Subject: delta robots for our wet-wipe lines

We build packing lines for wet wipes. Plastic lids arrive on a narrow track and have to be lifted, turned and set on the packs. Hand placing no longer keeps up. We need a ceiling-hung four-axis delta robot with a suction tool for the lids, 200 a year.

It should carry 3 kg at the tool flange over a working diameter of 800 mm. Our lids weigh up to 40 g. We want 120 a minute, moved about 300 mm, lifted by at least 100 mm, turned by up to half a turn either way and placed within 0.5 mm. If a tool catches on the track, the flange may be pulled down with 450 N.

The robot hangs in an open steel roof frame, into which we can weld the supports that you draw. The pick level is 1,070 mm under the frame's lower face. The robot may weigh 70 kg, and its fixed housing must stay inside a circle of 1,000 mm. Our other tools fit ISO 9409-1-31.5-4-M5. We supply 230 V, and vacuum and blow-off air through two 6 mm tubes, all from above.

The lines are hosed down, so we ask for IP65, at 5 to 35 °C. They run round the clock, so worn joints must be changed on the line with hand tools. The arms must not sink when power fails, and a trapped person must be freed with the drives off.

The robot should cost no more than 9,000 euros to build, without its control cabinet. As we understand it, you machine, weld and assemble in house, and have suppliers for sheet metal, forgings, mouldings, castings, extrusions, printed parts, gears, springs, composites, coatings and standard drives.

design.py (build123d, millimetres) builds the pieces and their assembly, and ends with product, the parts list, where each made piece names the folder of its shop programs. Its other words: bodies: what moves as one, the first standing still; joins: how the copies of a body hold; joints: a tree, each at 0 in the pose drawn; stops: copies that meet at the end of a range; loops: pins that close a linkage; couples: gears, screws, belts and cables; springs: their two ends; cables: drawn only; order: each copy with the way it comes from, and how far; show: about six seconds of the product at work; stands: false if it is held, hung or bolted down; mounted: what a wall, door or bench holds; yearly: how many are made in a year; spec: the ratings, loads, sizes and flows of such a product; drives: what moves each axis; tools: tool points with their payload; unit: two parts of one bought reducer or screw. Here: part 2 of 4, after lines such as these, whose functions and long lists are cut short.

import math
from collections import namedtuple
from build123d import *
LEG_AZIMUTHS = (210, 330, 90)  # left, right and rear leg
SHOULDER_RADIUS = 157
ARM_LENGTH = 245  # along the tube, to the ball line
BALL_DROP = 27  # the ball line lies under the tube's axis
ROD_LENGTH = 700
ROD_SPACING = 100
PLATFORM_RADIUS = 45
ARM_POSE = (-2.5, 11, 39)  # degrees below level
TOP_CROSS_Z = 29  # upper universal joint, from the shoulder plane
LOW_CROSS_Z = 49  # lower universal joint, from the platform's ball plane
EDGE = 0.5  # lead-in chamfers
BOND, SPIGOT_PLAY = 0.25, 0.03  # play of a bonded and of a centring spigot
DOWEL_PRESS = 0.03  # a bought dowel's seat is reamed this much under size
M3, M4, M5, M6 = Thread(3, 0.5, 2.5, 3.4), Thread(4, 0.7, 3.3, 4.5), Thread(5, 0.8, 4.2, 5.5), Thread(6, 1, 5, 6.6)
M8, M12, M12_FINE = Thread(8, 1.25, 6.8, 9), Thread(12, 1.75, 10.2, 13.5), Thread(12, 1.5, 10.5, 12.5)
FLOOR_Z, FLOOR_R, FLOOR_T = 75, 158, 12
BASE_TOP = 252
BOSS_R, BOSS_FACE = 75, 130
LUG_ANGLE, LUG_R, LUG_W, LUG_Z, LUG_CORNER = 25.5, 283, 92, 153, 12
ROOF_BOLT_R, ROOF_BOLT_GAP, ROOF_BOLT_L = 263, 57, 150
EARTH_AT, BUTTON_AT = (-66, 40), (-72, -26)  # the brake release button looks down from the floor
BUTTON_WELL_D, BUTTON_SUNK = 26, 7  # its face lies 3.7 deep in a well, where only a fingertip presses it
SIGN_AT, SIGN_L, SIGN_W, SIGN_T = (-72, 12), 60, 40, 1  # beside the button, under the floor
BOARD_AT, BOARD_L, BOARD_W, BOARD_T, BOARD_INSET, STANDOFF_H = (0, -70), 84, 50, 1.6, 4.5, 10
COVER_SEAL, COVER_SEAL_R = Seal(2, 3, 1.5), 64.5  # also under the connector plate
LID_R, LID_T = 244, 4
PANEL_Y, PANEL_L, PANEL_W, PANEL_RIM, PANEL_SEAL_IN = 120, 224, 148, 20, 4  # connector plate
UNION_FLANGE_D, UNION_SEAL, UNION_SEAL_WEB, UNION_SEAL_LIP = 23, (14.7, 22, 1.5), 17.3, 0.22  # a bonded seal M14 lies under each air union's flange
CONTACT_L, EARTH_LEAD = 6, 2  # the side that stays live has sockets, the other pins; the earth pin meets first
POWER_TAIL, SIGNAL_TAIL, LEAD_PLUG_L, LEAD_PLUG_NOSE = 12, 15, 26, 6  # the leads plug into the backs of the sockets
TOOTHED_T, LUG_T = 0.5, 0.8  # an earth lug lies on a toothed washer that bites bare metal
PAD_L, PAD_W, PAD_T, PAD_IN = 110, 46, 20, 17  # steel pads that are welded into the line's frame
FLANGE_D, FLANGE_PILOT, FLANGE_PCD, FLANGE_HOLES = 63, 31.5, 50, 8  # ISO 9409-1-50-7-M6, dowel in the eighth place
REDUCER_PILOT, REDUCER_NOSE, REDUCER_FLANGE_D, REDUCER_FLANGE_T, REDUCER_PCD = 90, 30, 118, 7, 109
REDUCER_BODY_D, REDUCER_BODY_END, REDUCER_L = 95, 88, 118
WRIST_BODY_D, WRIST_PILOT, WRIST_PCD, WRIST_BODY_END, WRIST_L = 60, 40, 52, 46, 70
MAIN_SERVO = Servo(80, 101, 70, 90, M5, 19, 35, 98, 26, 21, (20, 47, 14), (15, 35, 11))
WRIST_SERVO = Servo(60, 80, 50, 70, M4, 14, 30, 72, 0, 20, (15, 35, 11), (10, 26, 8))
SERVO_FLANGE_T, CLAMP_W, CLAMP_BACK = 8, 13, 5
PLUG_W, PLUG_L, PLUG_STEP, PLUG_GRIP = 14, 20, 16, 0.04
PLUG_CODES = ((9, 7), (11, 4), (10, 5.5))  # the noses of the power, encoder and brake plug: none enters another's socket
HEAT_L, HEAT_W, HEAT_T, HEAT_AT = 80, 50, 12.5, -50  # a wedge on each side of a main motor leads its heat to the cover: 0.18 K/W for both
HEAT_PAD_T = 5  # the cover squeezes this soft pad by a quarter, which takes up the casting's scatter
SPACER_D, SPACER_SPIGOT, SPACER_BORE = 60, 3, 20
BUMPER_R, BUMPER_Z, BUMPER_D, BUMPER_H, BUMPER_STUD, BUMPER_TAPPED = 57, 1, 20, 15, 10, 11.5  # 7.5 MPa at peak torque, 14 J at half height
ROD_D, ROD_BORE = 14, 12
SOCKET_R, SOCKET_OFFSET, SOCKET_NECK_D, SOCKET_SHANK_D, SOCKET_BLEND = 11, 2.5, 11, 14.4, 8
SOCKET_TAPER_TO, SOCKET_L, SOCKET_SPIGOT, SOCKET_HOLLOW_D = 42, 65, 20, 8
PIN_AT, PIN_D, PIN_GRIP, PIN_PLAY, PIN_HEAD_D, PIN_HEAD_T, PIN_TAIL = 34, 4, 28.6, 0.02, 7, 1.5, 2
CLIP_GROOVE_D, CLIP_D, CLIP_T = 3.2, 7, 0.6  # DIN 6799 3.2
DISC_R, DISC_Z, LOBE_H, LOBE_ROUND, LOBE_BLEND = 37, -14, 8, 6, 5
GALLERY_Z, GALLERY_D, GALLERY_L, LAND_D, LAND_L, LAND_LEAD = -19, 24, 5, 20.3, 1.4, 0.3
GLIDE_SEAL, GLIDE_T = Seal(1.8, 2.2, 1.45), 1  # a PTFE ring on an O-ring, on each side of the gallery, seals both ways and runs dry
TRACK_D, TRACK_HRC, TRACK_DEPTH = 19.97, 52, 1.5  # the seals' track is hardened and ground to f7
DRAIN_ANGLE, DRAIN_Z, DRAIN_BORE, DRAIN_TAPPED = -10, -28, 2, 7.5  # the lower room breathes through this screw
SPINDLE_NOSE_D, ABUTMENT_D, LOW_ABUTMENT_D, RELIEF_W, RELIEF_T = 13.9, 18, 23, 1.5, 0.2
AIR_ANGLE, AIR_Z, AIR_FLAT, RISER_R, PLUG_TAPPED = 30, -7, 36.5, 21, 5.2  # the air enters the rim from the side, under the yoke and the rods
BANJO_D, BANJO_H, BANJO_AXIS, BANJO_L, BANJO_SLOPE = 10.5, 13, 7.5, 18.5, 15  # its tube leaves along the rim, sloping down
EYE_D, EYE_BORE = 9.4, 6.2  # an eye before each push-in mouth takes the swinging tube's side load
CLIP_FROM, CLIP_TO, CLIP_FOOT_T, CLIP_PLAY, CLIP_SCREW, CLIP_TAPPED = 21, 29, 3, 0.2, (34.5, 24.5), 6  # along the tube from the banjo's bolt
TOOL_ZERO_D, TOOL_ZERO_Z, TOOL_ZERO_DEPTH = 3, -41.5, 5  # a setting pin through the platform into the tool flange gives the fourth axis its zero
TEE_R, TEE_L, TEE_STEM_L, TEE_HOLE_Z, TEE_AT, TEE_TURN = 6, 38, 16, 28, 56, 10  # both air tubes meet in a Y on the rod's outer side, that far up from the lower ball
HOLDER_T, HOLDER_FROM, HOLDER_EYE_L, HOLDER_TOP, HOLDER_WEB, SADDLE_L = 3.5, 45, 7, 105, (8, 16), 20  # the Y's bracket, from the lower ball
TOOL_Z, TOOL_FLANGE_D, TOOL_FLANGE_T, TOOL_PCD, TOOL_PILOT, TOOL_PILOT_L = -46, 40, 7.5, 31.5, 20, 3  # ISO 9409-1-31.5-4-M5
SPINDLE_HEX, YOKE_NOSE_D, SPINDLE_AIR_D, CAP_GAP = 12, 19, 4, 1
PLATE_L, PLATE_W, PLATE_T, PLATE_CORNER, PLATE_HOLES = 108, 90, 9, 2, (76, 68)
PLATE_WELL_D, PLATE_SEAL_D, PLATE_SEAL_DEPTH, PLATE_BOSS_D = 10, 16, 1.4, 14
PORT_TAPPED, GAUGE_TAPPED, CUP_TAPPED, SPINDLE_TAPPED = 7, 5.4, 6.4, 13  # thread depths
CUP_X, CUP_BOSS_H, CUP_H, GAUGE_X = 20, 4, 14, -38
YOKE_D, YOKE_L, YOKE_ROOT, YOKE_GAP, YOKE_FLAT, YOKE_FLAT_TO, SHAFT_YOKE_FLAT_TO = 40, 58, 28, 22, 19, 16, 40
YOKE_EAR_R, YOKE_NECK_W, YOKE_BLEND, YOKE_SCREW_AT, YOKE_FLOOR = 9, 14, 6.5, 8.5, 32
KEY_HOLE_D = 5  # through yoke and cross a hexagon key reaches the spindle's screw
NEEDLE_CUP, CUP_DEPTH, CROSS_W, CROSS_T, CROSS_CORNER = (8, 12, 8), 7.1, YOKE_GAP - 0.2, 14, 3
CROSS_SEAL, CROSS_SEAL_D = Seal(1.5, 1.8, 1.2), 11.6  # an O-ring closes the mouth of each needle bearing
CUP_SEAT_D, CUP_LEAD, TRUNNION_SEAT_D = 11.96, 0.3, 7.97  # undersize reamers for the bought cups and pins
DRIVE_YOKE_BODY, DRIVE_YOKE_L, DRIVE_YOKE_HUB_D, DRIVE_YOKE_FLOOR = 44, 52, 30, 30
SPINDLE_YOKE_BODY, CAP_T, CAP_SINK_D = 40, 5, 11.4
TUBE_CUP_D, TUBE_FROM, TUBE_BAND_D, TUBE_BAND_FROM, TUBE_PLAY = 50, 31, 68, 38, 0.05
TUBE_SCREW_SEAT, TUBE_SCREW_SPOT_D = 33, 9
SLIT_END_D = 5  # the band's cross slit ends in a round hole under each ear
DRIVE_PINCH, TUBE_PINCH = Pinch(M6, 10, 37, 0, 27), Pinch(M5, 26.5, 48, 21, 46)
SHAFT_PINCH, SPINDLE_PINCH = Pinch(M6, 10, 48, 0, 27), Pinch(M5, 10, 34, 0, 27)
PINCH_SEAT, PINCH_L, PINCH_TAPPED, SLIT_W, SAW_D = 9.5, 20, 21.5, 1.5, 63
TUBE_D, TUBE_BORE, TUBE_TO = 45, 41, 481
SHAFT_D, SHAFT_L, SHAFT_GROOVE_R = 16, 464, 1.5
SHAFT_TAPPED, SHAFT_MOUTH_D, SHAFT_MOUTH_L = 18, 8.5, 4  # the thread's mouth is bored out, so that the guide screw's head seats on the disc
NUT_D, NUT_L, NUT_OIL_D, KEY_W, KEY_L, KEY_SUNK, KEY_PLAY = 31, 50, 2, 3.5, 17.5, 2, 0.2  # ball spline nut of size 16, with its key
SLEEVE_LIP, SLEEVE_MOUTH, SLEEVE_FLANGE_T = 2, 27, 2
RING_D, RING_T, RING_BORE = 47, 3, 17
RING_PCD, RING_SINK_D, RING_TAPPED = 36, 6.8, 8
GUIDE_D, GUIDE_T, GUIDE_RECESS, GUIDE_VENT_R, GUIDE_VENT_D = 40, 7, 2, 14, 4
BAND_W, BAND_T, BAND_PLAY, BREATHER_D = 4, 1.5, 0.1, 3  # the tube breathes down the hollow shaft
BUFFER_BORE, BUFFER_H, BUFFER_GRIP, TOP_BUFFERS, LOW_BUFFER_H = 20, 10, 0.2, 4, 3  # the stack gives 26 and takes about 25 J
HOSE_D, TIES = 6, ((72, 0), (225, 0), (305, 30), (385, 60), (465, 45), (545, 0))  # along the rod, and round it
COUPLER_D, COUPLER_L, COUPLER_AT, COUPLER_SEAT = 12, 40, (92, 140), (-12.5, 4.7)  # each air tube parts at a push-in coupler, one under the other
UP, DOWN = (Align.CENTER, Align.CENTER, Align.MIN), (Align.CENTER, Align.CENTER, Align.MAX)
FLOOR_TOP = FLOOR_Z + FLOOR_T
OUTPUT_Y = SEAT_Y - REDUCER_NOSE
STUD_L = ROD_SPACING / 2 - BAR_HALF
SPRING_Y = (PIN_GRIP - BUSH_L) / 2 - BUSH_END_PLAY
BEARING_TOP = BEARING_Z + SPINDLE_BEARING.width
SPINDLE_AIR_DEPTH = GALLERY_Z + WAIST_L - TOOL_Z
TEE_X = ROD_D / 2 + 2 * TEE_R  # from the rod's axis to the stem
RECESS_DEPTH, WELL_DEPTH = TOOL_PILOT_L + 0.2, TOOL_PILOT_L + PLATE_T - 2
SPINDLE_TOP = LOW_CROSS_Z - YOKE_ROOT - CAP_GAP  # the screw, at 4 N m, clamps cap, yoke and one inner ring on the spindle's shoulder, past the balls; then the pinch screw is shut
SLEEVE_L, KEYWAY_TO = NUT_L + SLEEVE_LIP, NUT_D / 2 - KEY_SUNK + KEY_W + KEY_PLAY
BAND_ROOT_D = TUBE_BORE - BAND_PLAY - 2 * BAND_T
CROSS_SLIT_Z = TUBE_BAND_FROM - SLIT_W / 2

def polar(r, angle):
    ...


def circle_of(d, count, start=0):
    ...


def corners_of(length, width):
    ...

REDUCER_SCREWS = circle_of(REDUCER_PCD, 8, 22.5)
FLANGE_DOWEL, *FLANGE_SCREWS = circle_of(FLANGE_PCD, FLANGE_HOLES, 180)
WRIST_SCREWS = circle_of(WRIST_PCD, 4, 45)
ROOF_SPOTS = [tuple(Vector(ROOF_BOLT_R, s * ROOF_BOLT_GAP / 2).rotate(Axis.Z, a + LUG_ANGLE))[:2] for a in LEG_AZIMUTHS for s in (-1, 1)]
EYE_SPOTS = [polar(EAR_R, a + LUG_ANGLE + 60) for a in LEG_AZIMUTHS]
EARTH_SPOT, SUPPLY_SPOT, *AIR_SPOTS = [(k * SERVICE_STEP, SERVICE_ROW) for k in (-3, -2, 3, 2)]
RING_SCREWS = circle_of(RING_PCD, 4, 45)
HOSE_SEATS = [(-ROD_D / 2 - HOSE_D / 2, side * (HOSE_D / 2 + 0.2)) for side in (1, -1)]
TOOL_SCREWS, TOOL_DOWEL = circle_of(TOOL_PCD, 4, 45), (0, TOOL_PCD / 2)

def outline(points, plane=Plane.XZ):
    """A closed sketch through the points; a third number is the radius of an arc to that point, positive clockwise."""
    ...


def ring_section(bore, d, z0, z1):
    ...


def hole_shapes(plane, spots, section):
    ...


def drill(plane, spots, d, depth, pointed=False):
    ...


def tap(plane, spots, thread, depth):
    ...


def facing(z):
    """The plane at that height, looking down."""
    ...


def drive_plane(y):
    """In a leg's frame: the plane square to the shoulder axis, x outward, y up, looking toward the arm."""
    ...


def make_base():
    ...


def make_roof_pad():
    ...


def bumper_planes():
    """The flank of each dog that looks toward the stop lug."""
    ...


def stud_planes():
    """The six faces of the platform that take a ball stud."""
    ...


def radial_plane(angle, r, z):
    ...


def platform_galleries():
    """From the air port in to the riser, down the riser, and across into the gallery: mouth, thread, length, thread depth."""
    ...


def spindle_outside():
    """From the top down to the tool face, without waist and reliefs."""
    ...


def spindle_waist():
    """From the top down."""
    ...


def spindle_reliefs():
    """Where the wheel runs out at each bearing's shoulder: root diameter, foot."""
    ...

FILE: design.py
def make_spindle():
    with BuildPart() as spindle:
        revolve(outline([(0, SPINDLE_TOP), *spindle_outside(), (0, TOOL_Z)]))
        revolve(outline(spindle_waist()), mode=Mode.SUBTRACT)
        for root, z in spindle_reliefs():
            revolve(ring_section(root, TOOL_FLANGE_D, z, z + RELIEF_W), mode=Mode.SUBTRACT)
        with BuildSketch(Plane.XY.offset(BEARING_TOP - EDGE)):
            Circle(YOKE_NOSE_D / 2)
            RegularPolygon((SPINDLE_HEX - SPIGOT_PLAY) / 2, 6, major_radius=False, mode=Mode.SUBTRACT)
        extrude(amount=SPINDLE_TOP, mode=Mode.SUBTRACT)
        tap(Plane.XY.offset(SPINDLE_TOP), [(0, 0)], M5, SPINDLE_TAPPED)
        drill(facing(TOOL_Z), [(0, 0)], TOOL_PILOT, RECESS_DEPTH)
        drill(facing(TOOL_Z), [(0, 0)], SPINDLE_AIR_D, SPINDLE_AIR_DEPTH, pointed=True)
        drill(Plane.XZ.offset(SHAFT_D), [(0, GALLERY_Z)], M3.d, 2 * SHAFT_D)
        back = Plane.XY.offset(TOOL_Z + TOOL_FLANGE_T)
        drill(back, TOOL_SCREWS, M5.d, TOOL_FLANGE_T)
        drill(back, [TOOL_DOWEL], 5, TOOL_FLANGE_T)
        drill(radial_plane(0, TOOL_FLANGE_D / 2, TOOL_ZERO_Z), [(0, 0)], TOOL_ZERO_D, TOOL_ZERO_DEPTH, pointed=True)
    return spindle.part


def banjo_line():
    """In the platform's frame, turned to the air port: z along the tube that leaves the banjo, from its bolt; x outward."""
    return Plane((AIR_FLAT + BANJO_AXIS, 0, AIR_Z), x_dir=(1, 0, 0), z_dir=(0, *polar(1, -BANJO_SLOPE)))


def make_tube_clip():
    """An eye in line with the banjo. Its foot lies under the rear lobe and against the rim, which keeps it from turning."""
    line = banjo_line()
    near, far = (s * line.z_dir.Y for s in (CLIP_FROM, CLIP_TO))
    with BuildPart() as clip:
        with BuildSketch(Plane.XY.offset(-LOBE_H)):
            with Locations((line.origin.X, near)):
                Rectangle(2 * EYE_D, far - near, align=(Align.MAX, Align.MIN))
            Circle(DISC_R + CLIP_PLAY, mode=Mode.SUBTRACT)
        extrude(amount=-CLIP_FOOT_T)
        with BuildSketch(line.offset(CLIP_FROM)):
            Circle(EYE_D / 2)
        extrude(amount=CLIP_TO - CLIP_FROM)
        split(bisect_by=facing(-LOBE_H))
        drill(line.offset(CLIP_TO + EYE_D), [(0, 0)], EYE_BORE, CLIP_TO)
        drill(Plane.XY.offset(-LOBE_H), [CLIP_SCREW], M3.clear, CLIP_FOOT_T)
    return clip.part


def make_tee_holder():
    """About the rod's axis, from the lower ball up: a saddle that is bonded to the rod, a fin that the Y is screwed to, and an eye under the Y's stem."""
    back, reach, eye, (near, far) = TEE_R + HOLDER_T, TEE_X + 2 * TEE_R, TEE_X + EYE_D / 2, HOLDER_WEB
    ledge, foot, fork = HOLDER_FROM + HOLDER_EYE_L, SOCKET_L + EDGE, TEE_AT + TEE_STEM_L
    fin = [(near, HOLDER_FROM), (eye, HOLDER_FROM), (eye, ledge), (far, ledge), (far, fork), (reach, fork + TEE_R), (reach, TEE_AT + TEE_HOLE_Z), (ROD_D / 2, HOLDER_TOP), (0, HOLDER_TOP), (0, foot), (near, foot)]
    with BuildPart() as holder:
        with BuildSketch(Plane.XY.offset(foot)):
            Circle(back + EDGE)
            with Locations((ROD_D / 3, 0)):
                Rectangle(2 * back, 2 * back, align=Align.MAX, mode=Mode.INTERSECT)
        extrude(amount=SADDLE_L)
        extrude(outline(fin, Plane.XZ.offset(TEE_R)), amount=HOLDER_T, dir=(0, -1, 0))
        with BuildSketch(Plane.XY.offset(HOLDER_FROM)):
            with Locations((TEE_X, 0)):
                Circle(EYE_D / 2)
                Rectangle(EYE_D, back, align=(Align.CENTER, Align.MAX))
        extrude(amount=HOLDER_EYE_L)
        top = Plane.XY.offset(HOLDER_TOP)
        drill(top, [(0, 0)], ROD_D + BOND, HOLDER_TOP)
        drill(top, [(TEE_X, 0)], EYE_BORE, HOLDER_TOP)
        drill(Plane.XZ.offset(back), [(TEE_X, TEE_AT + TEE_HOLE_Z)], M3.clear, HOLDER_T)
    return holder.part


def make_spindle_cap():
    r = YOKE_GAP / 2 - 1
    with BuildPart() as cap:
        revolve(outline([(M5.clear / 2, 0), (r, 0), (r, CAP_T - EDGE), (r - EDGE, CAP_T), (CAP_SINK_D / 2, CAP_T), (M5.clear / 2, CAP_T - (CAP_SINK_D - M5.clear) / 2)]))
    return cap.part


def make_tool_plate():
    """A drilled gallery along x joins the spindle's air way to both cups and the gauge port."""
    top, under = Plane.XY.offset(TOOL_PILOT_L), facing(-PLATE_T - CUP_BOSS_H)
    with BuildPart() as plate:
        with BuildSketch():
            RectangleRounded(PLATE_L, PLATE_W, PLATE_CORNER)
        extrude(amount=-PLATE_T)
        Cylinder((TOOL_PILOT - SPIGOT_PLAY) / 2, TOOL_PILOT_L, align=UP)
        chamfer(plate.faces().sort_by(Axis.Z)[-1].edges(), EDGE)
        with Locations((GAUGE_X, 0)):
            Cylinder(PLATE_BOSS_D / 2, TOOL_PILOT_L, align=UP)
        with Locations((CUP_X, 0, -PLATE_T), (-CUP_X, 0, -PLATE_T)):
            Cylinder(PLATE_BOSS_D / 2, CUP_BOSS_H, align=DOWN)
        drill(top, [(0, 0)], PLATE_SEAL_D, PLATE_SEAL_DEPTH)
        drill(top, [(0, 0)], PLATE_WELL_D, WELL_DEPTH)
        tap(top, [(GAUGE_X, 0)], M5, GAUGE_TAPPED)
        tap(under, [(CUP_X, 0), (-CUP_X, 0)], M5, CUP_TAPPED)
        drill(Plane.XY, TOOL_SCREWS, M5.clear, PLATE_T)
        drill(Plane.XY, [TOOL_DOWEL], 5 - DOWEL_PRESS, PLATE_T)
        drill(Plane.XY, corners_of(*PLATE_HOLES), M5.d, PLATE_T)
        for angle in (0, 180):
            drill(radial_plane(angle, PLATE_L / 2, -PLATE_T / 2), [(0, 0)], M5.core, PLATE_L / 2)
            drill(radial_plane(angle, PLATE_L / 2, -PLATE_T / 2), [(0, 0)], M5.d, PORT_TAPPED)
    return plate.part


# ---- Universal joints. A yoke: origin at the joint's centre, ears along x, hub toward +z


def ear_side():
    """One ear's outline, (y, z) from shoulder to shoulder: a round eye on a neck."""
    r, b, neck, reach = YOKE_EAR_R, YOKE_BLEND, YOKE_NECK_W / 2, TUBE_CUP_D / 2 + 1
    waist = math.sqrt((r + b) ** 2 - (neck + b) ** 2)
    y, z = (neck + b) * r / (r + b), waist * r / (r + b)
    return [(reach, YOKE_ROOT), (neck + b, YOKE_ROOT), (neck, YOKE_ROOT - b, -b), (neck, waist), (y, z, -b), (0, -r, r),
            (-y, z, r), (-neck, waist, -b), (-neck, YOKE_ROOT - b), (-neck - b, YOKE_ROOT, -b), (-reach, YOKE_ROOT)]


def cut_fork(flat_to=YOKE_FLAT_TO):
    reach, tip, seat = TUBE_CUP_D / 2 + 1, -YOKE_EAR_R - 1, CUP_SEAT_D / 2
    extrude(outline([*ear_side(), (-reach, tip), (reach, tip)], Plane.YZ), amount=reach, both=True, mode=Mode.SUBTRACT)
    with Locations((0, 0, YOKE_ROOT)):
        Box(YOKE_GAP, 2 * reach, YOKE_L, align=DOWN, mode=Mode.SUBTRACT)
    with Locations((0, 0, flat_to)), GridLocations(2 * YOKE_FLAT + 4, 0, 2, 1):
        Box(4, YOKE_D, YOKE_L, align=DOWN, mode=Mode.SUBTRACT)
    for angle in (0, 180):
        bore = [(0, 0), (seat + CUP_LEAD, 0), (seat, -CUP_LEAD), (seat, -YOKE_FLAT), (0, -YOKE_FLAT)]
        add(hole_shapes(radial_plane(angle, YOKE_FLAT, 0), [(0, 0)], bore), mode=Mode.SUBTRACT)
    drill(Plane.YZ.offset(reach), [(0, YOKE_SCREW_AT)], M3.d, 2 * reach)


def pinch_bore(pinch):
    """The counterbore's diameter."""
    return CAP_HEADS[pinch.thread.d][0] + 1


def cut_pinch(pinch):
    """The saw's slit on the +y side, and the hole for the screw, which is driven from +x."""
    with BuildSketch(Plane.YZ) as slit:
        with Locations((pinch.slit_y + SAW_D / 2, pinch.slit_z + YOKE_L / 2)):
            SlotCenterToCenter(YOKE_L, SAW_D, rotation=90)
    extrude(slit.sketch, amount=SLIT_W / 2, both=True, mode=Mode.SUBTRACT)
    seat, spot = Plane.YZ.offset(PINCH_SEAT), [(pinch.y, pinch.z)]
    drill(seat.offset(YOKE_D), spot, pinch_bore(pinch), YOKE_D)
    drill(seat, spot, pinch.thread.clear, PINCH_SEAT)
    tap(seat, spot, pinch.thread, PINCH_TAPPED)


def shaft_yoke_outside():
    return [(YOKE_D / 2 - 1, YOKE_L), (YOKE_D / 2, YOKE_L - 1), (YOKE_D / 2, -YOKE_EAR_R)]


def shaft_seat(end, floor):
    r = SHAFT_D / 2
    return [(r + EDGE, end), (r, end - EDGE), (r, floor)]


def yoke_for_shaft(outside, floor, pinch, flat_to):
    """Its pinch screw lies in a notch of the shaft, which clocks the yoke and keeps it on."""
    revolve(outline([(0, floor), *shaft_seat(outside[0][1], floor)[::-1], *outside, (0, -YOKE_EAR_R)]))
    cut_fork(flat_to)
    Hole(KEY_HOLE_D / 2)
    cut_pinch(pinch)


def make_shaft_yoke():
    with BuildPart() as yoke:
        yoke_for_shaft(shaft_yoke_outside(), YOKE_FLOOR, SHAFT_PINCH, SHAFT_YOKE_FLAT_TO)
    return yoke.part


def drive_yoke_outside():
    hub, r = DRIVE_YOKE_HUB_D / 2, YOKE_D / 2
    return [(hub - 1, DRIVE_YOKE_L), (hub, DRIVE_YOKE_L - 1), (hub, DRIVE_YOKE_BODY), (r - 1, DRIVE_YOKE_BODY), (r, DRIVE_YOKE_BODY - 1), (r, -YOKE_EAR_R)]


def make_drive_yoke():
    """Its hub reaches into the base's floor."""
    with BuildPart() as yoke:
        yoke_for_shaft(drive_yoke_outside(), DRIVE_YOKE_FLOOR, DRIVE_PINCH, YOKE_FLAT_TO)
    return yoke.part


def tube_yoke_outside():
    band, r = TUBE_BAND_D / 2, TUBE_CUP_D / 2
    return [(band - EDGE, YOKE_L), (band, YOKE_L - EDGE), (band, YOKE_ROOT + EDGE), (band - EDGE, YOKE_ROOT), (r, YOKE_ROOT), (YOKE_D / 2, YOKE_ROOT - YOKE_BLEND), (YOKE_D / 2, -YOKE_EAR_R)]


def tube_seat():
    r = (TUBE_D + TUBE_PLAY) / 2
    return [(r + EDGE, YOKE_L), (r, YOKE_L - EDGE), (r, TUBE_FROM)]


def make_tube_yoke():
    """A closed cap on the tube, with a clamping band; a screw in a hole of the tube keeps both joints in phase."""
    with BuildPart() as yoke:
        revolve(outline([(0, TUBE_FROM), *tube_seat()[::-1], *tube_yoke_outside(), (0, -YOKE_EAR_R)]))
        cut_fork()
        with Locations((0, 0, TUBE_BAND_FROM)):
            Box(TUBE_BAND_D, TUBE_BAND_D, SLIT_W, align=(Align.CENTER, Align.MIN, Align.MAX), mode=Mode.SUBTRACT)
        drill(Plane.YZ.offset(TUBE_BAND_D / 2), [(0, CROSS_SLIT_Z)], SLIT_END_D, TUBE_BAND_D)
        cut_pinch(TUBE_PINCH)
        with Locations((PINCH_SEAT, TUBE_PINCH.y, TUBE_PINCH.z)):
            Box(YOKE_D, YOKE_D, pinch_bore(TUBE_PINCH), align=(Align.MIN, Align.MIN, Align.CENTER), mode=Mode.SUBTRACT)  # the screw's seat is open to the rim
        drill(Plane.YZ.offset(TUBE_BAND_D / 2), [(0, TUBE_PINCH.z)], TUBE_SCREW_SPOT_D, TUBE_BAND_D / 2 - TUBE_SCREW_SEAT)
        drill(Plane.YZ.offset(TUBE_SCREW_SEAT), [(0, TUBE_PINCH.z)], M4.d, TUBE_SCREW_SEAT)
    return yoke.part


def spindle_yoke_outside():
    """Its nose clamps the upper bearing's inner ring, and its body covers that bearing."""
    end, nose, r = LOW_CROSS_Z - BEARING_TOP, YOKE_NOSE_D / 2, YOKE_D / 2
    return [(nose, end), (nose, SPINDLE_YOKE_BODY), (r - 1, SPINDLE_YOKE_BODY), (r, SPINDLE_YOKE_BODY - 1), (r, -YOKE_EAR_R)]


def make_spindle_yoke():
    with BuildPart() as yoke:
        revolve(outline([(0, LOW_CROSS_Z - BEARING_TOP), *spindle_yoke_outside(), (0, -YOKE_EAR_R)]))
        cut_fork()
        hexagon(SPINDLE_HEX, 0, YOKE_L, Mode.SUBTRACT)
        cut_pinch(SPINDLE_PINCH)
    return yoke.part


def make_cross_block():
    with BuildPart() as block:
        with BuildSketch():
            RectangleRounded(CROSS_W, CROSS_W, CROSS_CORNER)
        extrude(amount=CROSS_T / 2, both=True)
        sides = [radial_plane(angle, CROSS_W / 2, 0) for angle in range(0, 360, 90)]
        for side in sides[:2]:
            drill(side, [(0, 0)], TRUNNION_SEAT_D, CROSS_W)
        for side in sides:
            drill(side, [(0, 0)], CROSS_SEAL_D, CROSS_SEAL.depth)
        Hole(TRUNNION_SEAT_D / 2)
    return block.part


# ---- Telescope


def sleeve_outside():
    """From the top down."""
    r = (TUBE_BORE - BOND) / 2
    return [(r - EDGE, SLEEVE_L), (r, SLEEVE_L - 1), (r, SLEEVE_FLANGE_T), (TUBE_D / 2, SLEEVE_FLANGE_T), (TUBE_D / 2, 0)]


def sleeve_inside():
    """From the lower mouth up."""
    r = NUT_D / 2
    return [(r + EDGE, 0), (r, EDGE), (r, NUT_L), (SLEEVE_MOUTH / 2, NUT_L), (SLEEVE_MOUTH / 2, SLEEVE_L)]


def make_nut_sleeve():
    """The nut goes in from below, its key at +x and its oil hole under the nipple at -x."""
    with BuildPart() as sleeve:
        revolve(outline([*sleeve_outside(), *sleeve_inside()]))
        Box(KEYWAY_TO, KEY_W, SLEEVE_L, align=(Align.MIN, Align.CENTER, Align.MIN), mode=Mode.SUBTRACT)
        drill(radial_plane(180, TUBE_D / 2, NUT_L / 2), [(0, 0)], M6.d, TUBE_D / 2)
        tap(facing(0), RING_SCREWS, M3, RING_TAPPED)
    return sleeve.part


def end_ring_outside():
    """From the underside up."""
    r = RING_D / 2
    return [(r - EDGE, 0), (r, EDGE), (r, RING_T)]


def make_end_ring():
    with BuildPart() as ring:
        revolve(outline([(RING_BORE / 2, 0), *end_ring_outside(), (RING_BORE / 2, RING_T)]))
        with Locations(facing(0)), Locations(*RING_SCREWS):
            CounterSinkHole(M3.clear / 2, RING_SINK_D / 2, counter_sink_angle=90)
    return ring.part


def guide_inside():
    """From the countersink down to the recess for the shaft."""
    sink, hole, recess = 9.1, M8.clear / 2, SHAFT_D / 2 + 0.02
    return [(sink, GUIDE_T), (hole, GUIDE_T - sink + hole), (hole, GUIDE_RECESS), (recess, GUIDE_RECESS), (recess, 0)]


def make_guide_disc():
    r = GUIDE_D / 2
    with BuildPart() as disc:
        revolve(outline([*guide_inside(), (r - EDGE, 0), (r, EDGE), (r, GUIDE_T - EDGE), (r - EDGE, GUIDE_T)]))
        revolve(ring_section(BAND_ROOT_D, GUIDE_D, (GUIDE_T - BAND_W) / 2, (GUIDE_T + BAND_W) / 2), mode=Mode.SUBTRACT)
        drill(Plane.XY.offset(GUIDE_T), circle_of(2 * GUIDE_VENT_R, 4), GUIDE_VENT_D, GUIDE_T)
    return disc.part


# ---- Standard parts, to their standards' sizes

CAP_HEADS = {4: (7, 4, 3), 5: (8.5, 5, 4), 6: (10, 6, 5)}  # across, high, key
BUTTON_HEADS = {3: (5.7, 1.65, 2), 4: (7.6, 2.2, 2.5), 5: (9.5, 2.75, 3), 6: (10.5, 3.3, 4)}
SUNK_HEADS = {3: (6.72, 1.86, 2), 5: (11.2, 3.1, 3), 8: (17.92, 4.96, 5)}


def hexagon(flats, z0, z1, mode=Mode.ADD):
    with BuildSketch(Plane.XY.offset(z0)) as sketch:
        RegularPolygon(flats / 2, 6, major_radius=False)
    extrude(sketch.sketch, amount=z1 - z0, mode=mode)


def shank(d, length):
    return [(0, -length), (0.38 * d, -length), (d / 2, 0.12 * d - length)]


def make_cap_screw(d, length):
    head, high, key = CAP_HEADS[d]
    with BuildPart() as screw:
        revolve(outline([*shank(d, length), (d / 2, 0), (head / 2, 0), (head / 2, 0.9 * high), (0.45 * head, high), (0, high)]))
        hexagon(key, 0.45 * high, high, Mode.SUBTRACT)
    return screw.part


def make_button_screw(d, length):
    head, high, key = BUTTON_HEADS[d]
    with BuildPart() as screw:
        revolve(outline([*shank(d, length), (d / 2, 0), (head / 2, 0), (head / 2, 0.15 * high), (0.62 * key, high, -0.6 * head), (0, high)]))
        hexagon(key, 0.4 * high, high, Mode.SUBTRACT)
    return screw.part


def make_bearing_screw():
    """ISO 7380-2 M3 x 6: its flange laps over the needle bearing's cup."""
    with BuildPart() as screw:
        add(make_button_screw(M3.d, 6))
        revolve(ring_section(M3.d, 6.9, 0, 0.7))
    return screw.part


def make_sunk_screw(d, length):
    head, high, key = SUNK_HEADS[d]
    with BuildPart() as screw:
        revolve(outline([*shank(d, length), (d / 2, -high), (head / 2, 0), (0, 0)]))
        hexagon(key, -0.7 * high, 0, Mode.SUBTRACT)
    return screw.part


def make_guide_screw():
    with BuildPart() as screw:
        add(make_sunk_screw(M8.d, 20))
        Hole(BREATHER_D / 2)
    return screw.part


def make_drain_screw():
    with BuildPart() as screw:
        add(make_button_screw(M4.d, 6))
        Hole(DRAIN_BORE / 2)
    return screw.part


def make_set_screw(d, length):
    with BuildPart() as screw:
        revolve(outline([*shank(d, length), (d / 2, 0), (0, 0)]))
        hexagon(d / 2, -0.39 * length, 0, Mode.SUBTRACT)
    return screw.part


def make_roof_bolt():
    with BuildPart() as bolt:
        revolve(outline([(0, -ROOF_BOLT_L), (5.4, -ROOF_BOLT_L), (6, 0.6 - ROOF_BOLT_L), (6, 0), (0, 0)]))
        hexagon(18, 0, 7.5)
    return bolt.part


def make_nut(flats, d, high):
    with BuildPart() as nut:
        hexagon(flats, 0, high)
        revolve(outline([(d / 2, 0), (flats / 2, 0), (0.6 * flats, 0.07 * flats), (0.6 * flats, high - 0.07 * flats), (flats / 2, high), (d / 2, high)]), mode=Mode.INTERSECT)
    return nut.part


def make_ring(bore, d, length):
    """Washers, tubes, seals and bearing rings, standing on z = 0."""
    with BuildPart() as ring:
        revolve(ring_section(bore, d, 0, length))
    return ring.part


def make_dowel(d, length):
    with BuildPart() as pin:
        Cylinder(d / 2, length, align=UP)
        chamfer(pin.edges().filter_by(GeomType.CIRCLE), d / 10)
    return pin.part


def make_o_ring(bore, cord):
    with BuildPart() as ring:
        Torus((bore + cord) / 2, cord / 2)
    return ring.part


def make_laid_o_ring(line):
    """An O-ring as it lies in a groove along that line."""
    with BuildPart() as ring:
        with BuildSketch(Plane(line @ 0, z_dir=line % 0)):
            Circle(COVER_SEAL.cord / 2)
        sweep(path=line)
    return ring.part


def make_bumper():
    with BuildPart() as bumper:
        revolve(outline([*shank(M6.d, BUMPER_STUD), (M6.d / 2, 0), (BUMPER_D / 2, 0), (BUMPER_D / 2, BUMPER_H - 1), (BUMPER_D / 2 - 1, BUMPER_H), (0, BUMPER_H)]))
    return bumper.part


def make_spring_pin():
    """From under its head."""
    r, root, groove, end = (PIN_D - PIN_PLAY) / 2, CLIP_GROOVE_D / 2, -PIN_GRIP - CLIP_T - 0.05, -PIN_GRIP - PIN_TAIL
    with BuildPart() as pin:
        revolve(outline([(0, PIN_HEAD_T), (PIN_HEAD_D / 2 - EDGE, PIN_HEAD_T), (PIN_HEAD_D / 2, PIN_HEAD_T - EDGE), (PIN_HEAD_D / 2, 0), (r, 0),
                         (r, -PIN_GRIP), (root, -PIN_GRIP), (root, groove), (r, groove), (r, end + EDGE), (r - EDGE, end), (0, end)]))
    return pin.part


def make_pin_clip():
    with BuildPart() as clip:
        with BuildSketch():
            Circle(CLIP_D / 2)
            Circle(CLIP_GROOVE_D / 2, mode=Mode.SUBTRACT)
            Rectangle(CLIP_D, 0.85 * CLIP_GROOVE_D, align=(Align.MIN, Align.CENTER), mode=Mode.SUBTRACT)
        extrude(amount=CLIP_T)
    return clip.part


def make_bearing_ring(bearing, outer):
    """One ring of a ball bearing; the balls and the seals are drawn with the outer one."""
    pitch = (bearing.bore + bearing.d) / 4
    with BuildPart() as ring:
        revolve(ring_section(bearing.land + 0.1, bearing.d, 0, bearing.width) if outer else ring_section(bearing.bore, bearing.land, 0, bearing.width))
        with Locations(*[(0, 0, z) for z in bearing.rows]):
            Torus(pitch, bearing.ball / 2) if outer else Torus(pitch, bearing.ball / 2 + 0.02, mode=Mode.SUBTRACT)
    return ring.part


def make_spindle_seal():
    """About its middle: the PTFE ring and, before it is squeezed, the O-ring that presses it on the track."""
    half = GLIDE_SEAL.width / 2 - 0.1
    with BuildPart() as seal:
        revolve(ring_section(TRACK_D, TRACK_D + 2 * GLIDE_T, -half, half))
        Torus(TRACK_D / 2 + GLIDE_T + GLIDE_SEAL.cord / 2 - 0.05, GLIDE_SEAL.cord / 2)
    return seal.part


def make_union_seal_lip():
    """The rubber of a bonded seal, which stands out of its steel ring on both sides until it is tightened."""
    r, web, thick, lip = UNION_SEAL[0] / 2, UNION_SEAL_WEB / 2, UNION_SEAL[2], UNION_SEAL_LIP
    half = [(r, 0.3 * thick), (r + (web - r) / 4, -lip), ((r + web) / 2, -lip), (web, 0)]
    with BuildPart() as rubber:
        revolve(outline(half + [(x, thick - z) for x, z in half[::-1]]))
    return rubber.part


def make_release_sign():
    with BuildPart() as sign:
        Box(SIGN_L, SIGN_W, SIGN_T, align=UP)
        fillet(sign.edges().filter_by(Axis.Z), 3)
    return sign.part


def make_heat_pad():
    with BuildPart() as pad:
        Box(HEAT_L, HEAT_W, HEAT_PAD_T, align=UP)
    return pad.part


def make_needle_cup():
    bore, d, length = NEEDLE_CUP
    with BuildPart() as cup:
        Cylinder(d / 2, length, align=UP)
        fillet(cup.edges().filter_by(GeomType.CIRCLE), 0.4)
        drill(Plane.XY.offset(length), [(0, 0)], bore + 0.02, CUP_DEPTH)
    return cup.part

def make_guide_band():
    with BuildPart() as band:
        revolve(ring_section(BAND_ROOT_D, TUBE_BORE - BAND_PLAY, 0, BAND_W))
        Box(2, TUBE_BORE, BAND_W, align=(Align.CENTER, Align.MAX, Align.MIN), mode=Mode.SUBTRACT)
    return band.part


def make_lifting_eye():
    with BuildPart() as eye:
        revolve(outline([*shank(M8.d, 13), (M8.d / 2, 0), (10, 0), (10, 2.7), (2.2, 6), (0, 6)]))
        with Locations(Location((0, 0, 18), (90, 0, 0))):
            Torus(14, 3.95)
    return eye.part


def make_standoff():
    with BuildPart() as standoff:
        hexagon(5.5, 0, STANDOFF_H)
        Cylinder(M3.d / 2, 6, align=DOWN)
        drill(Plane.XY.offset(STANDOFF_H), [(0, 0)], M3.d, 6)
    return standoff.part


def make_grease_nipple():
    with BuildPart() as nipple:
        revolve(outline([*shank(M6.d, 5.5), (3, 3), (2.2, 3), (2.2, 6), (3.25, 7.5), (2, 10.5), (0, 10.5)]))
        hexagon(7, 0, 3)
        Hole(1)
    return nipple.part


def make_gland():
    with BuildPart() as gland:
        revolve(outline([(HOSE_D / 2, -8), (6, -8), (6, 0), (7, 0), (7, 16), (5, 20), (HOSE_D / 2, 20)]))
        for z0, z1 in ((0, 4), (8, 15)):
            hexagon(15, z0, z1)
        Hole(HOSE_D / 2 + 0.1)
    return gland.part


def make_earth_lug():
    with BuildPart() as lug:
        with BuildSketch():
            Circle(4.25)
            Rectangle(9, 4, align=(Align.MIN, Align.CENTER))
            Circle(2.15, mode=Mode.SUBTRACT)
        extrude(amount=LUG_T)
        with BuildSketch(Plane.YZ.offset(7.8)):
            with Locations((0, 2.45)):
                Circle(2.45)
                Circle(1.6, mode=Mode.SUBTRACT)
        extrude(amount=10.5)
    return lug.part


def make_panel_shell(thread, tail, flange, nose, high, bore):
    """A round unit that is fitted through a wall from outside."""
    with BuildPart() as shell:
        revolve(outline([(bore / 2, -tail), (thread / 2, -tail), (thread / 2, 0), (flange / 2, 0), (flange / 2, 2), (nose / 2, 2.5), (nose / 2, high), (bore / 2, high)]))
    return shell.part


def contact_spots(bore, contacts):
    return circle_of(0.55 * bore, contacts)


def make_panel_socket(thread, tail, flange, nose, high, bore, face, contacts, contact_d, rib=False, inlet=False, earth=False):
    """A feed-through, with contacts at both ends; an inlet has pins outside and socket contacts at its back. Its coding is a keyway, or a rib that keeps the plugs for a keyway out."""
    spots = contact_spots(bore, contacts)
    with BuildPart() as socket:
        add(make_panel_shell(thread, tail, flange, nose, high, bore))
        with Locations((0, 0, face)):
            Cylinder(bore / 2, face + tail - LEAD_PLUG_NOSE, align=DOWN)
        drill(facing(LEAD_PLUG_NOSE - tail) if inlet else Plane.XY.offset(face), spots, contact_d, CONTACT_L)
        for k, spot in enumerate(spots if inlet else []):
            with Locations((*spot, face)):
                Cylinder(contact_d / 2, CONTACT_L + (EARTH_LEAD if earth and k == 0 else 0), align=UP)
        with Locations((0, bore / 2, face)):
            Box(1.2, 2, 3, align=UP) if rib else Box(1.2, 2, 6, align=DOWN, mode=Mode.SUBTRACT)
    return socket.part


def make_lead_plug(d, nose, pins=0, pin_d=0):
    """From the socket's back down."""
    with BuildPart() as plug:
        Cylinder(d / 2, LEAD_PLUG_L, align=DOWN)
        Cylinder((nose + PLUG_GRIP) / 2, LEAD_PLUG_NOSE, align=UP)
        chamfer(plug.faces().sort_by(Axis.Z)[-1].edges(), EDGE)
        for spot in contact_spots(nose, pins):
            with Locations((*spot, LEAD_PLUG_NOSE)):
                Cylinder(pin_d / 2, CONTACT_L - EDGE, align=UP)
        drill(facing(-LEAD_PLUG_L), [(0, 0)], 9.5, 8)
    return plug.part


def make_cable_tie():
    """Round the rod at the origin and the two air tubes on its -x side."""
    with BuildPart() as tie:
        with BuildSketch() as bundle:
            with BuildLine():
                r, (x, y) = ROD_D / 2, HOSE_SEATS[0]
                Polyline((r, r), (-r / 2, r), (x - HOSE_D / 2, y + HOSE_D / 2 + 0.2), (x - HOSE_D / 2, -y - HOSE_D / 2 - 0.2), (-r / 2, -r), (r, -r), close=True)
            make_face()
            fillet(bundle.vertices().group_by(Axis.X)[-1], r - 0.01)
            fillet(bundle.vertices().group_by(Axis.X)[0], HOSE_D / 2 - 0.5)
            inside = bundle.sketch
            offset(amount=1)
            with Locations((0, r + 2.3)):
                Rectangle(4.5, 3.5)
            add(inside, mode=Mode.SUBTRACT)
        extrude(amount=1.25, both=True)
    return tie.part


def make_air_tee():
    """A Y, from its stem's mouth up."""
    fork, mouths = TEE_STEM_L + TEE_R / 2, [(side * TEE_R, 0) for side in (1, -1)]
    with BuildPart() as tee:
        Cylinder(TEE_R - 0.1, TEE_STEM_L, align=UP)
        with BuildSketch(Plane.XY.offset(TEE_STEM_L)):
            SlotCenterToCenter(2 * TEE_R, 2 * TEE_R)
        extrude(amount=TEE_L - TEE_STEM_L)
        chamfer(tee.faces().sort_by(Axis.Z)[0].edges() + tee.faces().sort_by(Axis.Z)[-1].edges(), EDGE)
        for mouth, spots, depth in ((facing(0), [(0, 0)], fork), (Plane.XY.offset(TEE_L), mouths, TEE_L - fork)):
            drill(mouth, spots, HOSE_D + 0.2, 14)
            drill(mouth, spots, 4, depth)
        with Locations((0, 0, fork)):
            Box(2 * TEE_R + 4.2, 4.2, 3, mode=Mode.SUBTRACT)
        drill(Plane.XZ.offset(TEE_R), [(0, TEE_HOLE_Z)], M3.d + 0.2, 2 * TEE_R)
    return tee.part


def make_air_banjo():
    """Its hollow bolt clamps the body on two sealing washers; the tube leaves along +x. Drawn as one"""
    mouth = Plane((BANJO_L, 0, BANJO_AXIS), z_dir=(1, 0, 0))
    with BuildPart() as banjo:
        revolve(outline([*shank(M5.d, 4.5), (M5.d / 2, 0), (4, 0), (4, 1), (BANJO_D / 2, 1), (BANJO_D / 2, BANJO_H), (0, BANJO_H)]))
        hexagon(8, BANJO_H, BANJO_H + 3)
        with BuildSketch(mouth):
            Circle(BANJO_D / 2 - 0.1)
        extrude(amount=-BANJO_L)
        drill(mouth, [(0, 0)], HOSE_D + 0.2, 12)
        drill(mouth, [(0, 0)], 2.4, BANJO_L)
        drill(facing(-4.5), [(0, 0)], 2.5, BANJO_AXIS + 6)
    return banjo.part


def make_tube_coupler():
    r, collar, end = COUPLER_D / 2, 3, COUPLER_L / 2
    half = [(HOSE_D / 2 + 0.1, end), (r - EDGE, end), (r - EDGE, end - collar / 2), (r - 1.5, end - collar / 2), (r - 1.5, end - collar), (r, end - collar), (r, collar), (r - 1, collar - 1)]
    with BuildPart() as coupler:
        revolve(outline([(x, end + z) for x, z in half] + [(x, end - z) for x, z in half[::-1]]))
    return coupler.part


def make_gauge_fitting():
    with BuildPart() as fitting:
        revolve(outline([*shank(M5.d, 4), (M5.d / 2, 0), (4.4, 0), (4.4, 10), (0, 10)]))
        hexagon(9, 0, 4)
        Hole(1.25)
        drill(Plane.XY.offset(10), [(0, 0)], 4, 8)
    return fitting.part


def make_blanking_plug():
    with BuildPart() as plug:
        revolve(outline([(0, 2), (2, 2), (2, 10), (4.5, 10), (4.5, 16), (3, 17), (3, 23), (0, 23)]))
    return plug.part


def make_cup_fitting():
    with BuildPart() as fitting:
        hexagon(10, -4, 0)
        Cylinder(M5.d / 2, 4.5, align=UP)
        Cylinder(2.5, 8, align=DOWN)
        Hole(1.25)
    return fitting.part


def make_suction_cup():
    with BuildPart() as cup:
        revolve(outline([(2.5, -4), (4.5, -4), (4.5, -7.5), (7.7, -10.5), (10, 0.5 - CUP_H), (10, -CUP_H), (6.6, -12), (2.5, -12)]))
    return cup.part


# ---- Ball spline


def make_spline_shaft():
    """From the end that sits in the yoke."""
    with BuildPart() as shaft:
        with BuildSketch():
            Circle(SHAFT_D / 2 - 0.01)
            Circle(M8.core / 2, mode=Mode.SUBTRACT)
            with GridLocations(0, SHAFT_D, 1, 2):
                Circle(SHAFT_GROOVE_R, mode=Mode.SUBTRACT)
        extrude(amount=SHAFT_L)
        drill(Plane.XY.offset(SHAFT_L), [(0, 0)], M8.d, SHAFT_TAPPED)
        drill(Plane.XY.offset(SHAFT_L), [(0, 0)], SHAFT_MOUTH_D, SHAFT_MOUTH_L)
        drill(Plane.YZ.offset(SHAFT_D), [(SHAFT_PINCH.y, SHAFT_PINCH.z - YOKE_FLOOR)], M6.clear, 2 * SHAFT_D)
    return shaft.part


def make_spline_nut():
    with BuildPart() as nut:
        with BuildSketch():
            Circle(NUT_D / 2 - 0.01)
            Circle(SHAFT_D / 2 + 0.02, mode=Mode.SUBTRACT)
            with GridLocations(0, SHAFT_D, 1, 2):
                Circle(SHAFT_GROOVE_R - 0.03)  # the rows of balls
        extrude(amount=NUT_L)
        with BuildSketch(Plane.YZ.offset(NUT_D / 2)):
            with Locations((0, NUT_L / 2)):
                SlotOverall(KEY_L, KEY_W, rotation=90)
        extrude(amount=-KEY_SUNK, mode=Mode.SUBTRACT)
        drill(radial_plane(180, NUT_D / 2, NUT_L / 2), [(0, 0)], NUT_OIL_D, NUT_D / 2)
    return nut.part


def make_nut_key():
    with BuildPart() as key:
        with BuildSketch():
            SlotOverall(KEY_L, KEY_W)
        extrude(amount=KEY_W)
    return key.part


def make_telescope_tube():
    """From its lower end."""
    with BuildPart() as tube:
        revolve(ring_section(TUBE_BORE, TUBE_D, 0, TUBE_TO - TUBE_FROM))
        drill(radial_plane(180, TUBE_D / 2, NUT_L / 2 - SLEEVE_FLANGE_T), [(0, 0)], M6.clear, TUBE_D / 2)
        drill(radial_plane(180, TUBE_D / 2, TUBE_TO - TUBE_PINCH.z), [(0, 0)], M4.d + 0.1, TUBE_D / 2)
    return tube.part


# ---- Servo motors and planetary reducers: the output looks along +z from z = 0, the plugs stand at +y


def servo_section(servo, z, scalloped=True):
    with BuildSketch(Plane.XY.offset(z)) as sketch:
        Rectangle(servo.square, servo.square)
        Circle(servo.corner / 2, mode=Mode.INTERSECT)
        if scalloped:
            with PolarLocations(servo.pcd / 2 + 5, 4, 45):
                SlotCenterToCenter(10, CAP_HEADS[servo.screw.d][0] + 1.5, mode=Mode.SUBTRACT)
    return sketch.sketch


def plug_spots(servo):
    """Where the power, encoder and brake plugs meet their sockets."""
    y = servo.square / 2 + PLUG_W / 2 + 0.5
    spots = [(PLUG_STEP, y, 16 - servo.stator), (-PLUG_STEP, y, -servo.stator - servo.brake - 4)]
    return spots + [(0, y, -servo.stator - 6)] * bool(servo.brake)


def plug_socket(servo, index):
    x, y, z = plug_spots(servo)[index]
    with Locations((x, y - 1, z)):
        Box(PLUG_W, PLUG_W + 2, 12, align=DOWN)
    with Locations((x, y, z)):
        Box(*PLUG_CODES[index], 7, align=DOWN, mode=Mode.SUBTRACT)


def make_motor_plug(index):
    with BuildPart() as plug:
        Box(PLUG_W, PLUG_W, PLUG_L, align=UP)
        chamfer(plug.edges().filter_by(Axis.Z), 2)
        Box(*(side + PLUG_GRIP for side in PLUG_CODES[index]), 7, align=DOWN)
        drill(Plane.XY.offset(PLUG_L), [(0, 0)], 9.5, 8)
    return plug.part


def make_servo_frame(servo):
    with BuildPart() as frame:
        extrude(servo_section(servo, 0, False), amount=-SERVO_FLANGE_T)
        extrude(servo_section(servo, 0), amount=-servo.stator)
        Cylinder(servo.pilot / 2 - 0.01, 3, align=UP)
        plug_socket(servo, 0)
        drill(Plane.XY, circle_of(servo.pcd, 4, 45), servo.screw.clear, SERVO_FLANGE_T)
        Hole(servo.front[0] / 2 + 0.5)
        drill(Plane.XY.offset(-1), [(0, 0)], servo.front[1], servo.front[2])
        drill(Plane.XY.offset(-1 - servo.front[2]), [(0, 0)], servo.square - 8, servo.stator - servo.front[2] - servo.rear[2] - 3)
        drill(Plane.XY.offset(2 + servo.rear[2] - servo.stator), [(0, 0)], servo.rear[1], servo.rear[2])
    return frame.part


def make_servo_stator(servo):
    with BuildPart() as stator:
        revolve(ring_section(servo.square / 2 + 3, servo.square - 8, servo.rear[2] + 5 - servo.stator, -servo.front[2] - 4))
    return stator.part


def make_servo_rotor(servo):
    shaft, front, rear, magnet = servo.shaft / 2, servo.front[0] / 2 - 0.02, servo.rear[0] / 2 - 0.02, servo.square / 4 + 1
    nose, tail, end = -1 - servo.front[2], servo.rear[2] + 2 - servo.stator, -servo.stator - servo.brake
    with BuildPart() as rotor:
        revolve(outline([(0, servo.shaft_l), (shaft - EDGE, servo.shaft_l), (shaft, servo.shaft_l - EDGE), (shaft, 3), (front, 3), (front, nose), (front + 2, nose), (front + 2, nose - 8), (magnet, nose - 8),
                         (magnet, tail + 8), (rear + 2, tail + 8), (rear + 2, tail), (rear, tail), (rear, end + 1), (4, end + 1), (4, end - 12), (0, end - 12)]))
    return rotor.part


def make_servo_brake():
    servo = MAIN_SERVO
    with BuildPart() as brake:
        extrude(servo_section(servo, -servo.stator), amount=-servo.brake)
        plug_socket(servo, 2)
        Hole(servo.rear[0] / 2 + 0.5)
    return brake.part


def make_servo_encoder(servo):
    z = -servo.stator - servo.brake
    with BuildPart() as encoder:
        extrude(servo_section(servo, z), amount=-servo.encoder)
        plug_socket(servo, 1)
        drill(Plane.XY.offset(z), [(0, 0)], 8.2, 13)
    return encoder.part


def clamp_place(servo, length):
    """The clamp screw's seat in a reducer of that length; it is driven from +x."""
    return Pos(6, -servo.shaft / 2 - servo.screw.d / 2 - 2, CLAMP_BACK + CLAMP_W / 2 - length) * Rot(0, 90, 0)


def motor_adapter(servo, start, length):
    extrude(servo_section(servo, -start, False), amount=start - length)
    drill(facing(-length), [(0, 0)], servo.pilot, 3.5)
    drill(facing(-length), [(0, 0)], servo.shaft + 30, CLAMP_BACK + CLAMP_W + 1)
    drill(facing(-length), circle_of(servo.pcd, 4, 45), servo.screw.d, 12)
    drill(Plane(clamp_place(servo, length)).offset(servo.square), [(0, 0)], CAP_HEADS[servo.screw.d][0] + 1.5, servo.square)


def make_reducer_housing():
    nose, body, flange, seal = REDUCER_PILOT / 2 - 0.01, REDUCER_BODY_D / 2, REDUCER_FLANGE_D / 2, REDUCER_NOSE - 7
    with BuildPart() as housing:
        revolve(outline([(0, -6), (nose - 1, -6), (nose, -7), (nose, -REDUCER_NOSE), (flange, -REDUCER_NOSE), (flange, -REDUCER_NOSE - REDUCER_FLANGE_T),
                         (body, -REDUCER_NOSE - REDUCER_FLANGE_T), (body, -REDUCER_BODY_END), (0, -REDUCER_BODY_END)]))
        motor_adapter(MAIN_SERVO, REDUCER_BODY_END, REDUCER_L)
        revolve(ring_section(REDUCER_PILOT - 3, REDUCER_PILOT, -seal - 1.4, -seal + 1.4), mode=Mode.SUBTRACT)
        for z, d, depth in ((-6, 80, 7), (-13, 72, 66), (-79, 55, 14), (-93, 34, 8)):  # seal, ring gear with both taper bearings, input bearing
            drill(Plane.XY.offset(z), [(0, 0)], d, depth)
        drill(Plane.XY.offset(-REDUCER_NOSE), REDUCER_SCREWS, M5.clear, REDUCER_FLANGE_T)
    return housing.part


def make_reducer_carrier():
    r = FLANGE_D / 2 - 0.02
    with BuildPart() as carrier:
        revolve(outline([(0, 0), (r - EDGE, 0), (r, -EDGE), (r, -15), (24.98, -15), (24.98, -30), (35, -30), (35, -48), (24.98, -48), (24.98, -63), (35, -63), (35, -76), (0, -76)]))
        drill(Plane.XY, [(0, 0)], FLANGE_PILOT, SPACER_SPIGOT + 1)
        drill(Plane.XY, FLANGE_SCREWS, M6.d, 13)
        drill(Plane.XY, [FLANGE_DOWEL], 6, 6)
        drill(facing(-76), [(0, 0)], 17, 46)
    return carrier.part


def make_reducer_input(servo, length, sun_d, sun_to):
    """Sun shaft with the slit collar that clamps the motor's shaft."""
    hub, collar, back, sun = servo.shaft / 2 + 5.48, servo.shaft / 2 + 12, CLAMP_BACK - length, sun_d / 2
    front, seat = servo.shaft_l + 4 - length, Plane(clamp_place(servo, length))
    with BuildPart() as shaft:
        revolve(outline([(0, sun_to), (sun, sun_to), (sun, front), (hub, front), (hub, back + CLAMP_W), (collar, back + CLAMP_W), (collar, back), (0, back)]))
        drill(facing(back), [(0, 0)], servo.shaft, servo.shaft_l - CLAMP_BACK + 1)
        with Locations((0, 0, back)):
            Box(1.5, 2 * collar, CLAMP_W + 6, align=(Align.CENTER, Align.MAX, Align.MIN), mode=Mode.SUBTRACT)
        drill(seat.offset(collar), [(0, 0)], CAP_HEADS[servo.screw.d][0] + 0.5, collar)
        drill(seat, [(0, 0)], servo.screw.clear, 6)
        drill(seat, [(0, 0)], servo.screw.d, 2 * collar)
    return shaft.part


def make_wrist_housing():
    with BuildPart() as housing:
        Cylinder(WRIST_BODY_D / 2, WRIST_BODY_END, align=DOWN)
        Cylinder(WRIST_PILOT / 2 - 0.01, 3, align=UP)
        motor_adapter(WRIST_SERVO, WRIST_BODY_END, WRIST_L)
        for z, d, depth in ((3, 17.04, 4), (-1, 35, 20), (-21, 46, 14), (-35, 24, 17)):
            drill(Plane.XY.offset(z), [(0, 0)], d, depth)
        drill(Plane.XY, WRIST_SCREWS, M5.d, 10)
    return housing.part


def make_wrist_output():
    tip, r = FLOOR_TOP - TOP_CROSS_Z - DRIVE_YOKE_FLOOR, SHAFT_D / 2 - 0.01
    with BuildPart() as shaft:
        revolve(outline([(0, tip), (r - EDGE, tip), (r, tip - EDGE), (r, 4), (8.48, 4), (8.48, -21), (11, -21), (11, -22), (22, -22), (22, -34), (0, -34)]))
        drill(facing(-34), [(0, 0)], 9, 11)
        drill(Plane.YZ.offset(SHAFT_D), [(-DRIVE_PINCH.y, tip + DRIVE_YOKE_FLOOR - DRIVE_PINCH.z)], M6.clear, 2 * SHAFT_D)
    return shaft.part


# ---- Where the links stand


def platform_centre(elbows):
    """The lower meeting point of three spheres, one rod long, about the elbows as moved in by the platform's radius."""
    a, b, c = (elbow - Vector(*polar(PLATFORM_RADIUS, azimuth)) for elbow, azimuth in zip(elbows, LEG_AZIMUTHS))
    u, v = b - a, c - a
    normal = u.cross(v)
    middle = (normal.cross(u) * v.dot(v) + v.cross(normal) * u.dot(u)) / (2 * normal.dot(normal))
    return a + middle - normal.normalized() * math.sqrt(ROD_LENGTH**2 - middle.dot(middle))


def at(place, x=0, y=0, z=0):
    return (place * Pos(x, y, z)).position


def way(place, x=0, y=0, z=0):
    return at(place, x, y, z) - place.position


FLIP, ALONG_X = Rot(180, 0, 0), Rot(0, 90, 0)
ARM_TURNS = [Pos(SHOULDER_RADIUS, 0, 0) * Rot(0, 90 + angle, 0) for angle in ARM_POSE]
PLATFORM_AT = platform_centre([at(Rot(0, 0, azimuth) * turn, BALL_DROP, 0, ARM_LENGTH) for azimuth, turn in zip(LEG_AZIMUTHS, ARM_TURNS)])
BASE = Pos(0, 0, PLATE_T + CUP_BOSS_H + CUP_H - TOOL_Z - PLATFORM_AT.Z)
LEGS = [BASE * Rot(0, 0, azimuth) for azimuth in LEG_AZIMUTHS]
DRIVES = [leg * drive_plane(OUTPUT_Y).location for leg in LEGS]
OUTPUTS = [drive * Rot(0, 0, -angle) for drive, angle in zip(DRIVES, ARM_POSE)]
BUMPERS = [output * plane.location for output in OUTPUTS for plane in bumper_planes()]
SERVOS = [drive * Pos(0, 0, -REDUCER_L) for drive in DRIVES]
COVERS = [leg * drive_plane(BOSS_FACE).location * Rot(0, 180, 0) for leg in LEGS]
ARMS = [leg * turn for leg, turn in zip(LEGS, ARM_TURNS)]
PLATFORM = BASE * Pos(PLATFORM_AT)
HEAT_BLOCKS = [servo * Rot(0, 0, turn) * Pos(MAIN_SERVO.square / 2, 0, HEAT_AT) * ALONG_X for servo in SERVOS for turn in (0, 180)]
TOOL = PLATFORM * Pos(0, 0, TOOL_Z)
SIDES = (-1, 1)
ELBOW_STUDS = [arm * Pos(BALL_DROP, side * ROD_SPACING / 2, ARM_LENGTH) * Rot(90 * side, 0, 0) for arm in ARMS for side in SIDES]
PLATFORM_STUDS = [PLATFORM * plane.location * Pos(0, 0, STUD_L) * FLIP for plane in stud_planes()]


def rod_place(top, low):
    """Origin at the upper ball, z down the line of the balls, x toward the pair's other rod."""
    along, inward = (low.position - top.position).normalized(), way(top, z=1)
    return Plane(top.position, x_dir=inward - along * inward.dot(along), z_dir=along).location


RODS = [rod_place(top, low) for top, low in zip(ELBOW_STUDS, PLATFORM_STUDS)]
ROD_ENDS = [end for rod in RODS for end in (rod, rod * Pos(0, 0, ROD_LENGTH) * FLIP)]
SPRING_ENDS = [(at(RODS[2 * k], 0, y, z), at(RODS[2 * k + 1], 0, -y, z)) for k in range(3) for z in (PIN_AT, ROD_LENGTH - PIN_AT) for y in (-SPRING_Y, SPRING_Y)]
SPRINGS = [Plane(a, x_dir=way(RODS[k // 4 * 2], y=1).cross(b - a), z_dir=b - a).location for k, (a, b) in enumerate(SPRING_ENDS)]
PINS = [end * Pos(0, PIN_GRIP / 2, PIN_AT) * Rot(-90, 0, 0) for end in ROD_ENDS]
TIE_PLACES = [RODS[4] * Pos(-SOCKET_OFFSET, 0, z) * Rot(0, 0, -angle) for z, angle in TIES]
COUPLER_LINES = [RODS[4] * Pos(COUPLER_SEAT[0] - SOCKET_OFFSET, side * COUPLER_SEAT[1], 0) for side in (1, -1)]

TOP_CROSS, LOW_CROSS = at(BASE, z=TOP_CROSS_Z), at(PLATFORM, z=LOW_CROSS_Z)
TELESCOPE_L = (TOP_CROSS - LOW_CROSS).length
TELESCOPE_UP = (TOP_CROSS - LOW_CROSS).normalized()
INNER_EARS = TELESCOPE_UP.cross(Vector(1, 0, 0)).normalized()  # both inner yokes are in phase
DRIVE_YOKE, SPINDLE_YOKE = Pos(TOP_CROSS) * Rot(0, 0, 180), Pos(LOW_CROSS) * Rot(0, 180, 0)
TUBE_YOKE, SHAFT_YOKE = Plane(TOP_CROSS, INNER_EARS, -TELESCOPE_UP).location, Plane(LOW_CROSS, INNER_EARS, TELESCOPE_UP).location
YOKES = [DRIVE_YOKE, TUBE_YOKE, SHAFT_YOKE, SPINDLE_YOKE]
PINCHES = [yoke * Pos(PINCH_SEAT, pinch.y, pinch.z) * ALONG_X for yoke, pinch in zip(YOKES, (DRIVE_PINCH, TUBE_PINCH, SHAFT_PINCH, SPINDLE_PINCH))]
EARS = [yoke * Rot(0, 0, turn) for yoke in YOKES for turn in (0, 180)]
CROSSES = [Plane(centre, (1, 0, 0), Vector(1, 0, 0).cross(INNER_EARS)).location for centre in (TOP_CROSS, LOW_CROSS)]
SLEEVE = SHAFT_YOKE * Pos(0, 0, TELESCOPE_L - TUBE_TO - SLEEVE_FLANGE_T) * Rot(0, 0, 180)
BUFFERS = [TUBE_YOKE * Pos(0, 0, TUBE_FROM + k * BUFFER_H) for k in range(TOP_BUFFERS)]
SHAFT = SHAFT_YOKE * Pos(0, 0, YOKE_FLOOR)
GUIDE = SHAFT * Pos(0, 0, SHAFT_L - GUIDE_RECESS)
WRIST = BASE * Pos(0, 0, FLOOR_TOP) * FLIP * Rot(0, 0, 180)
WRIST_MOTOR = WRIST * Pos(0, 0, -WRIST_L)
PANEL = BASE * Pos(0, PANEL_Y, BASE_TOP + 2 * LID_T)
BOARD = BASE * Pos(*BOARD_AT, FLOOR_TOP + STANDOFF_H)
RELEASE = BASE * Pos(*BUTTON_AT, FLOOR_Z + BUTTON_SUNK) * FLIP
EARTHS = [BASE * Pos(*EARTH_AT, FLOOR_TOP) * Rot(0, 0, 90), PANEL * Pos(*EARTH_SPOT, -LID_T) * Rot(0, 0, 90) * FLIP]
HOLDER = ROD_ENDS[9] * Pos(-SOCKET_OFFSET, 0, 0) * Rot(0, 0, 180 + TEE_TURN)
TEE = HOLDER * Pos(TEE_X, 0, TEE_AT)
TEE_SCREW = TEE * Pos(0, -TEE_R - HOLDER_T, TEE_HOLE_Z) * Rot(90, 0, 0)
AIR_SIDE = PLATFORM * Rot(0, 0, AIR_ANGLE)
BANJO_LINE = AIR_SIDE * banjo_line().location
BANJO = AIR_SIDE * Plane((AIR_FLAT, 0, AIR_Z), x_dir=banjo_line().z_dir, z_dir=(1, 0, 0)).location
GALLERY_PLUGS = [PLATFORM * plane.offset(-0.1).location for plane, *_ in platform_galleries()[1:]]
MOTORS = [*((servo, MAIN_SERVO) for servo in SERVOS), (WRIST_MOTOR, WRIST_SERVO)]
POWER_PLUGS, ENCODER_PLUGS, BRAKE_PLUGS = ([motor * Pos(spot) for motor, servo in MOTORS for spot in plug_spots(servo)[n : n + 1]] for n in range(3))


def copies(part, places, spots=((0, 0),), z=0):
    return [place * Pos(x, y, z) * part for place in places for x, y in spots]


if __name__ == "__main__":
    assembly = Compound(children=[
        BASE * make_base(),  # Base-1
        *copies(make_roof_pad(), [leg * Rot(0, 0, LUG_ANGLE) for leg in LEGS], [(ROOF_BOLT_R, 0)], BASE_TOP),  # Roof pad
        *copies(make_roof_bolt(), [BASE], ROOF_SPOTS, BASE_TOP + PAD_T + 2.5),  # Roof bolt
        *copies(make_ring(13, 24, 2.5), [BASE * Pos(0, 0, BASE_TOP + PAD_T), BASE * Pos(0, 0, LUG_Z - 2.5)], ROOF_SPOTS),  # Roof washer
        *copies(make_nut(18, M12.d, 10.8), [BASE], ROOF_SPOTS, LUG_Z - 2.5 - 10.8),  # Roof nut
        *copies(make_lifting_eye(), [BASE], EYE_SPOTS, BASE_TOP),  # Lifting eye
        *copies(make_reducer_housing(), DRIVES),  # Reducer housing
        *copies(make_reducer_carrier(), OUTPUTS),  # Reducer carrier
        *copies(make_ring(50, 72, 15), [drive * Pos(0, 0, z) for drive in DRIVES for z in (-30, -63)]),  # Reducer taper bearing
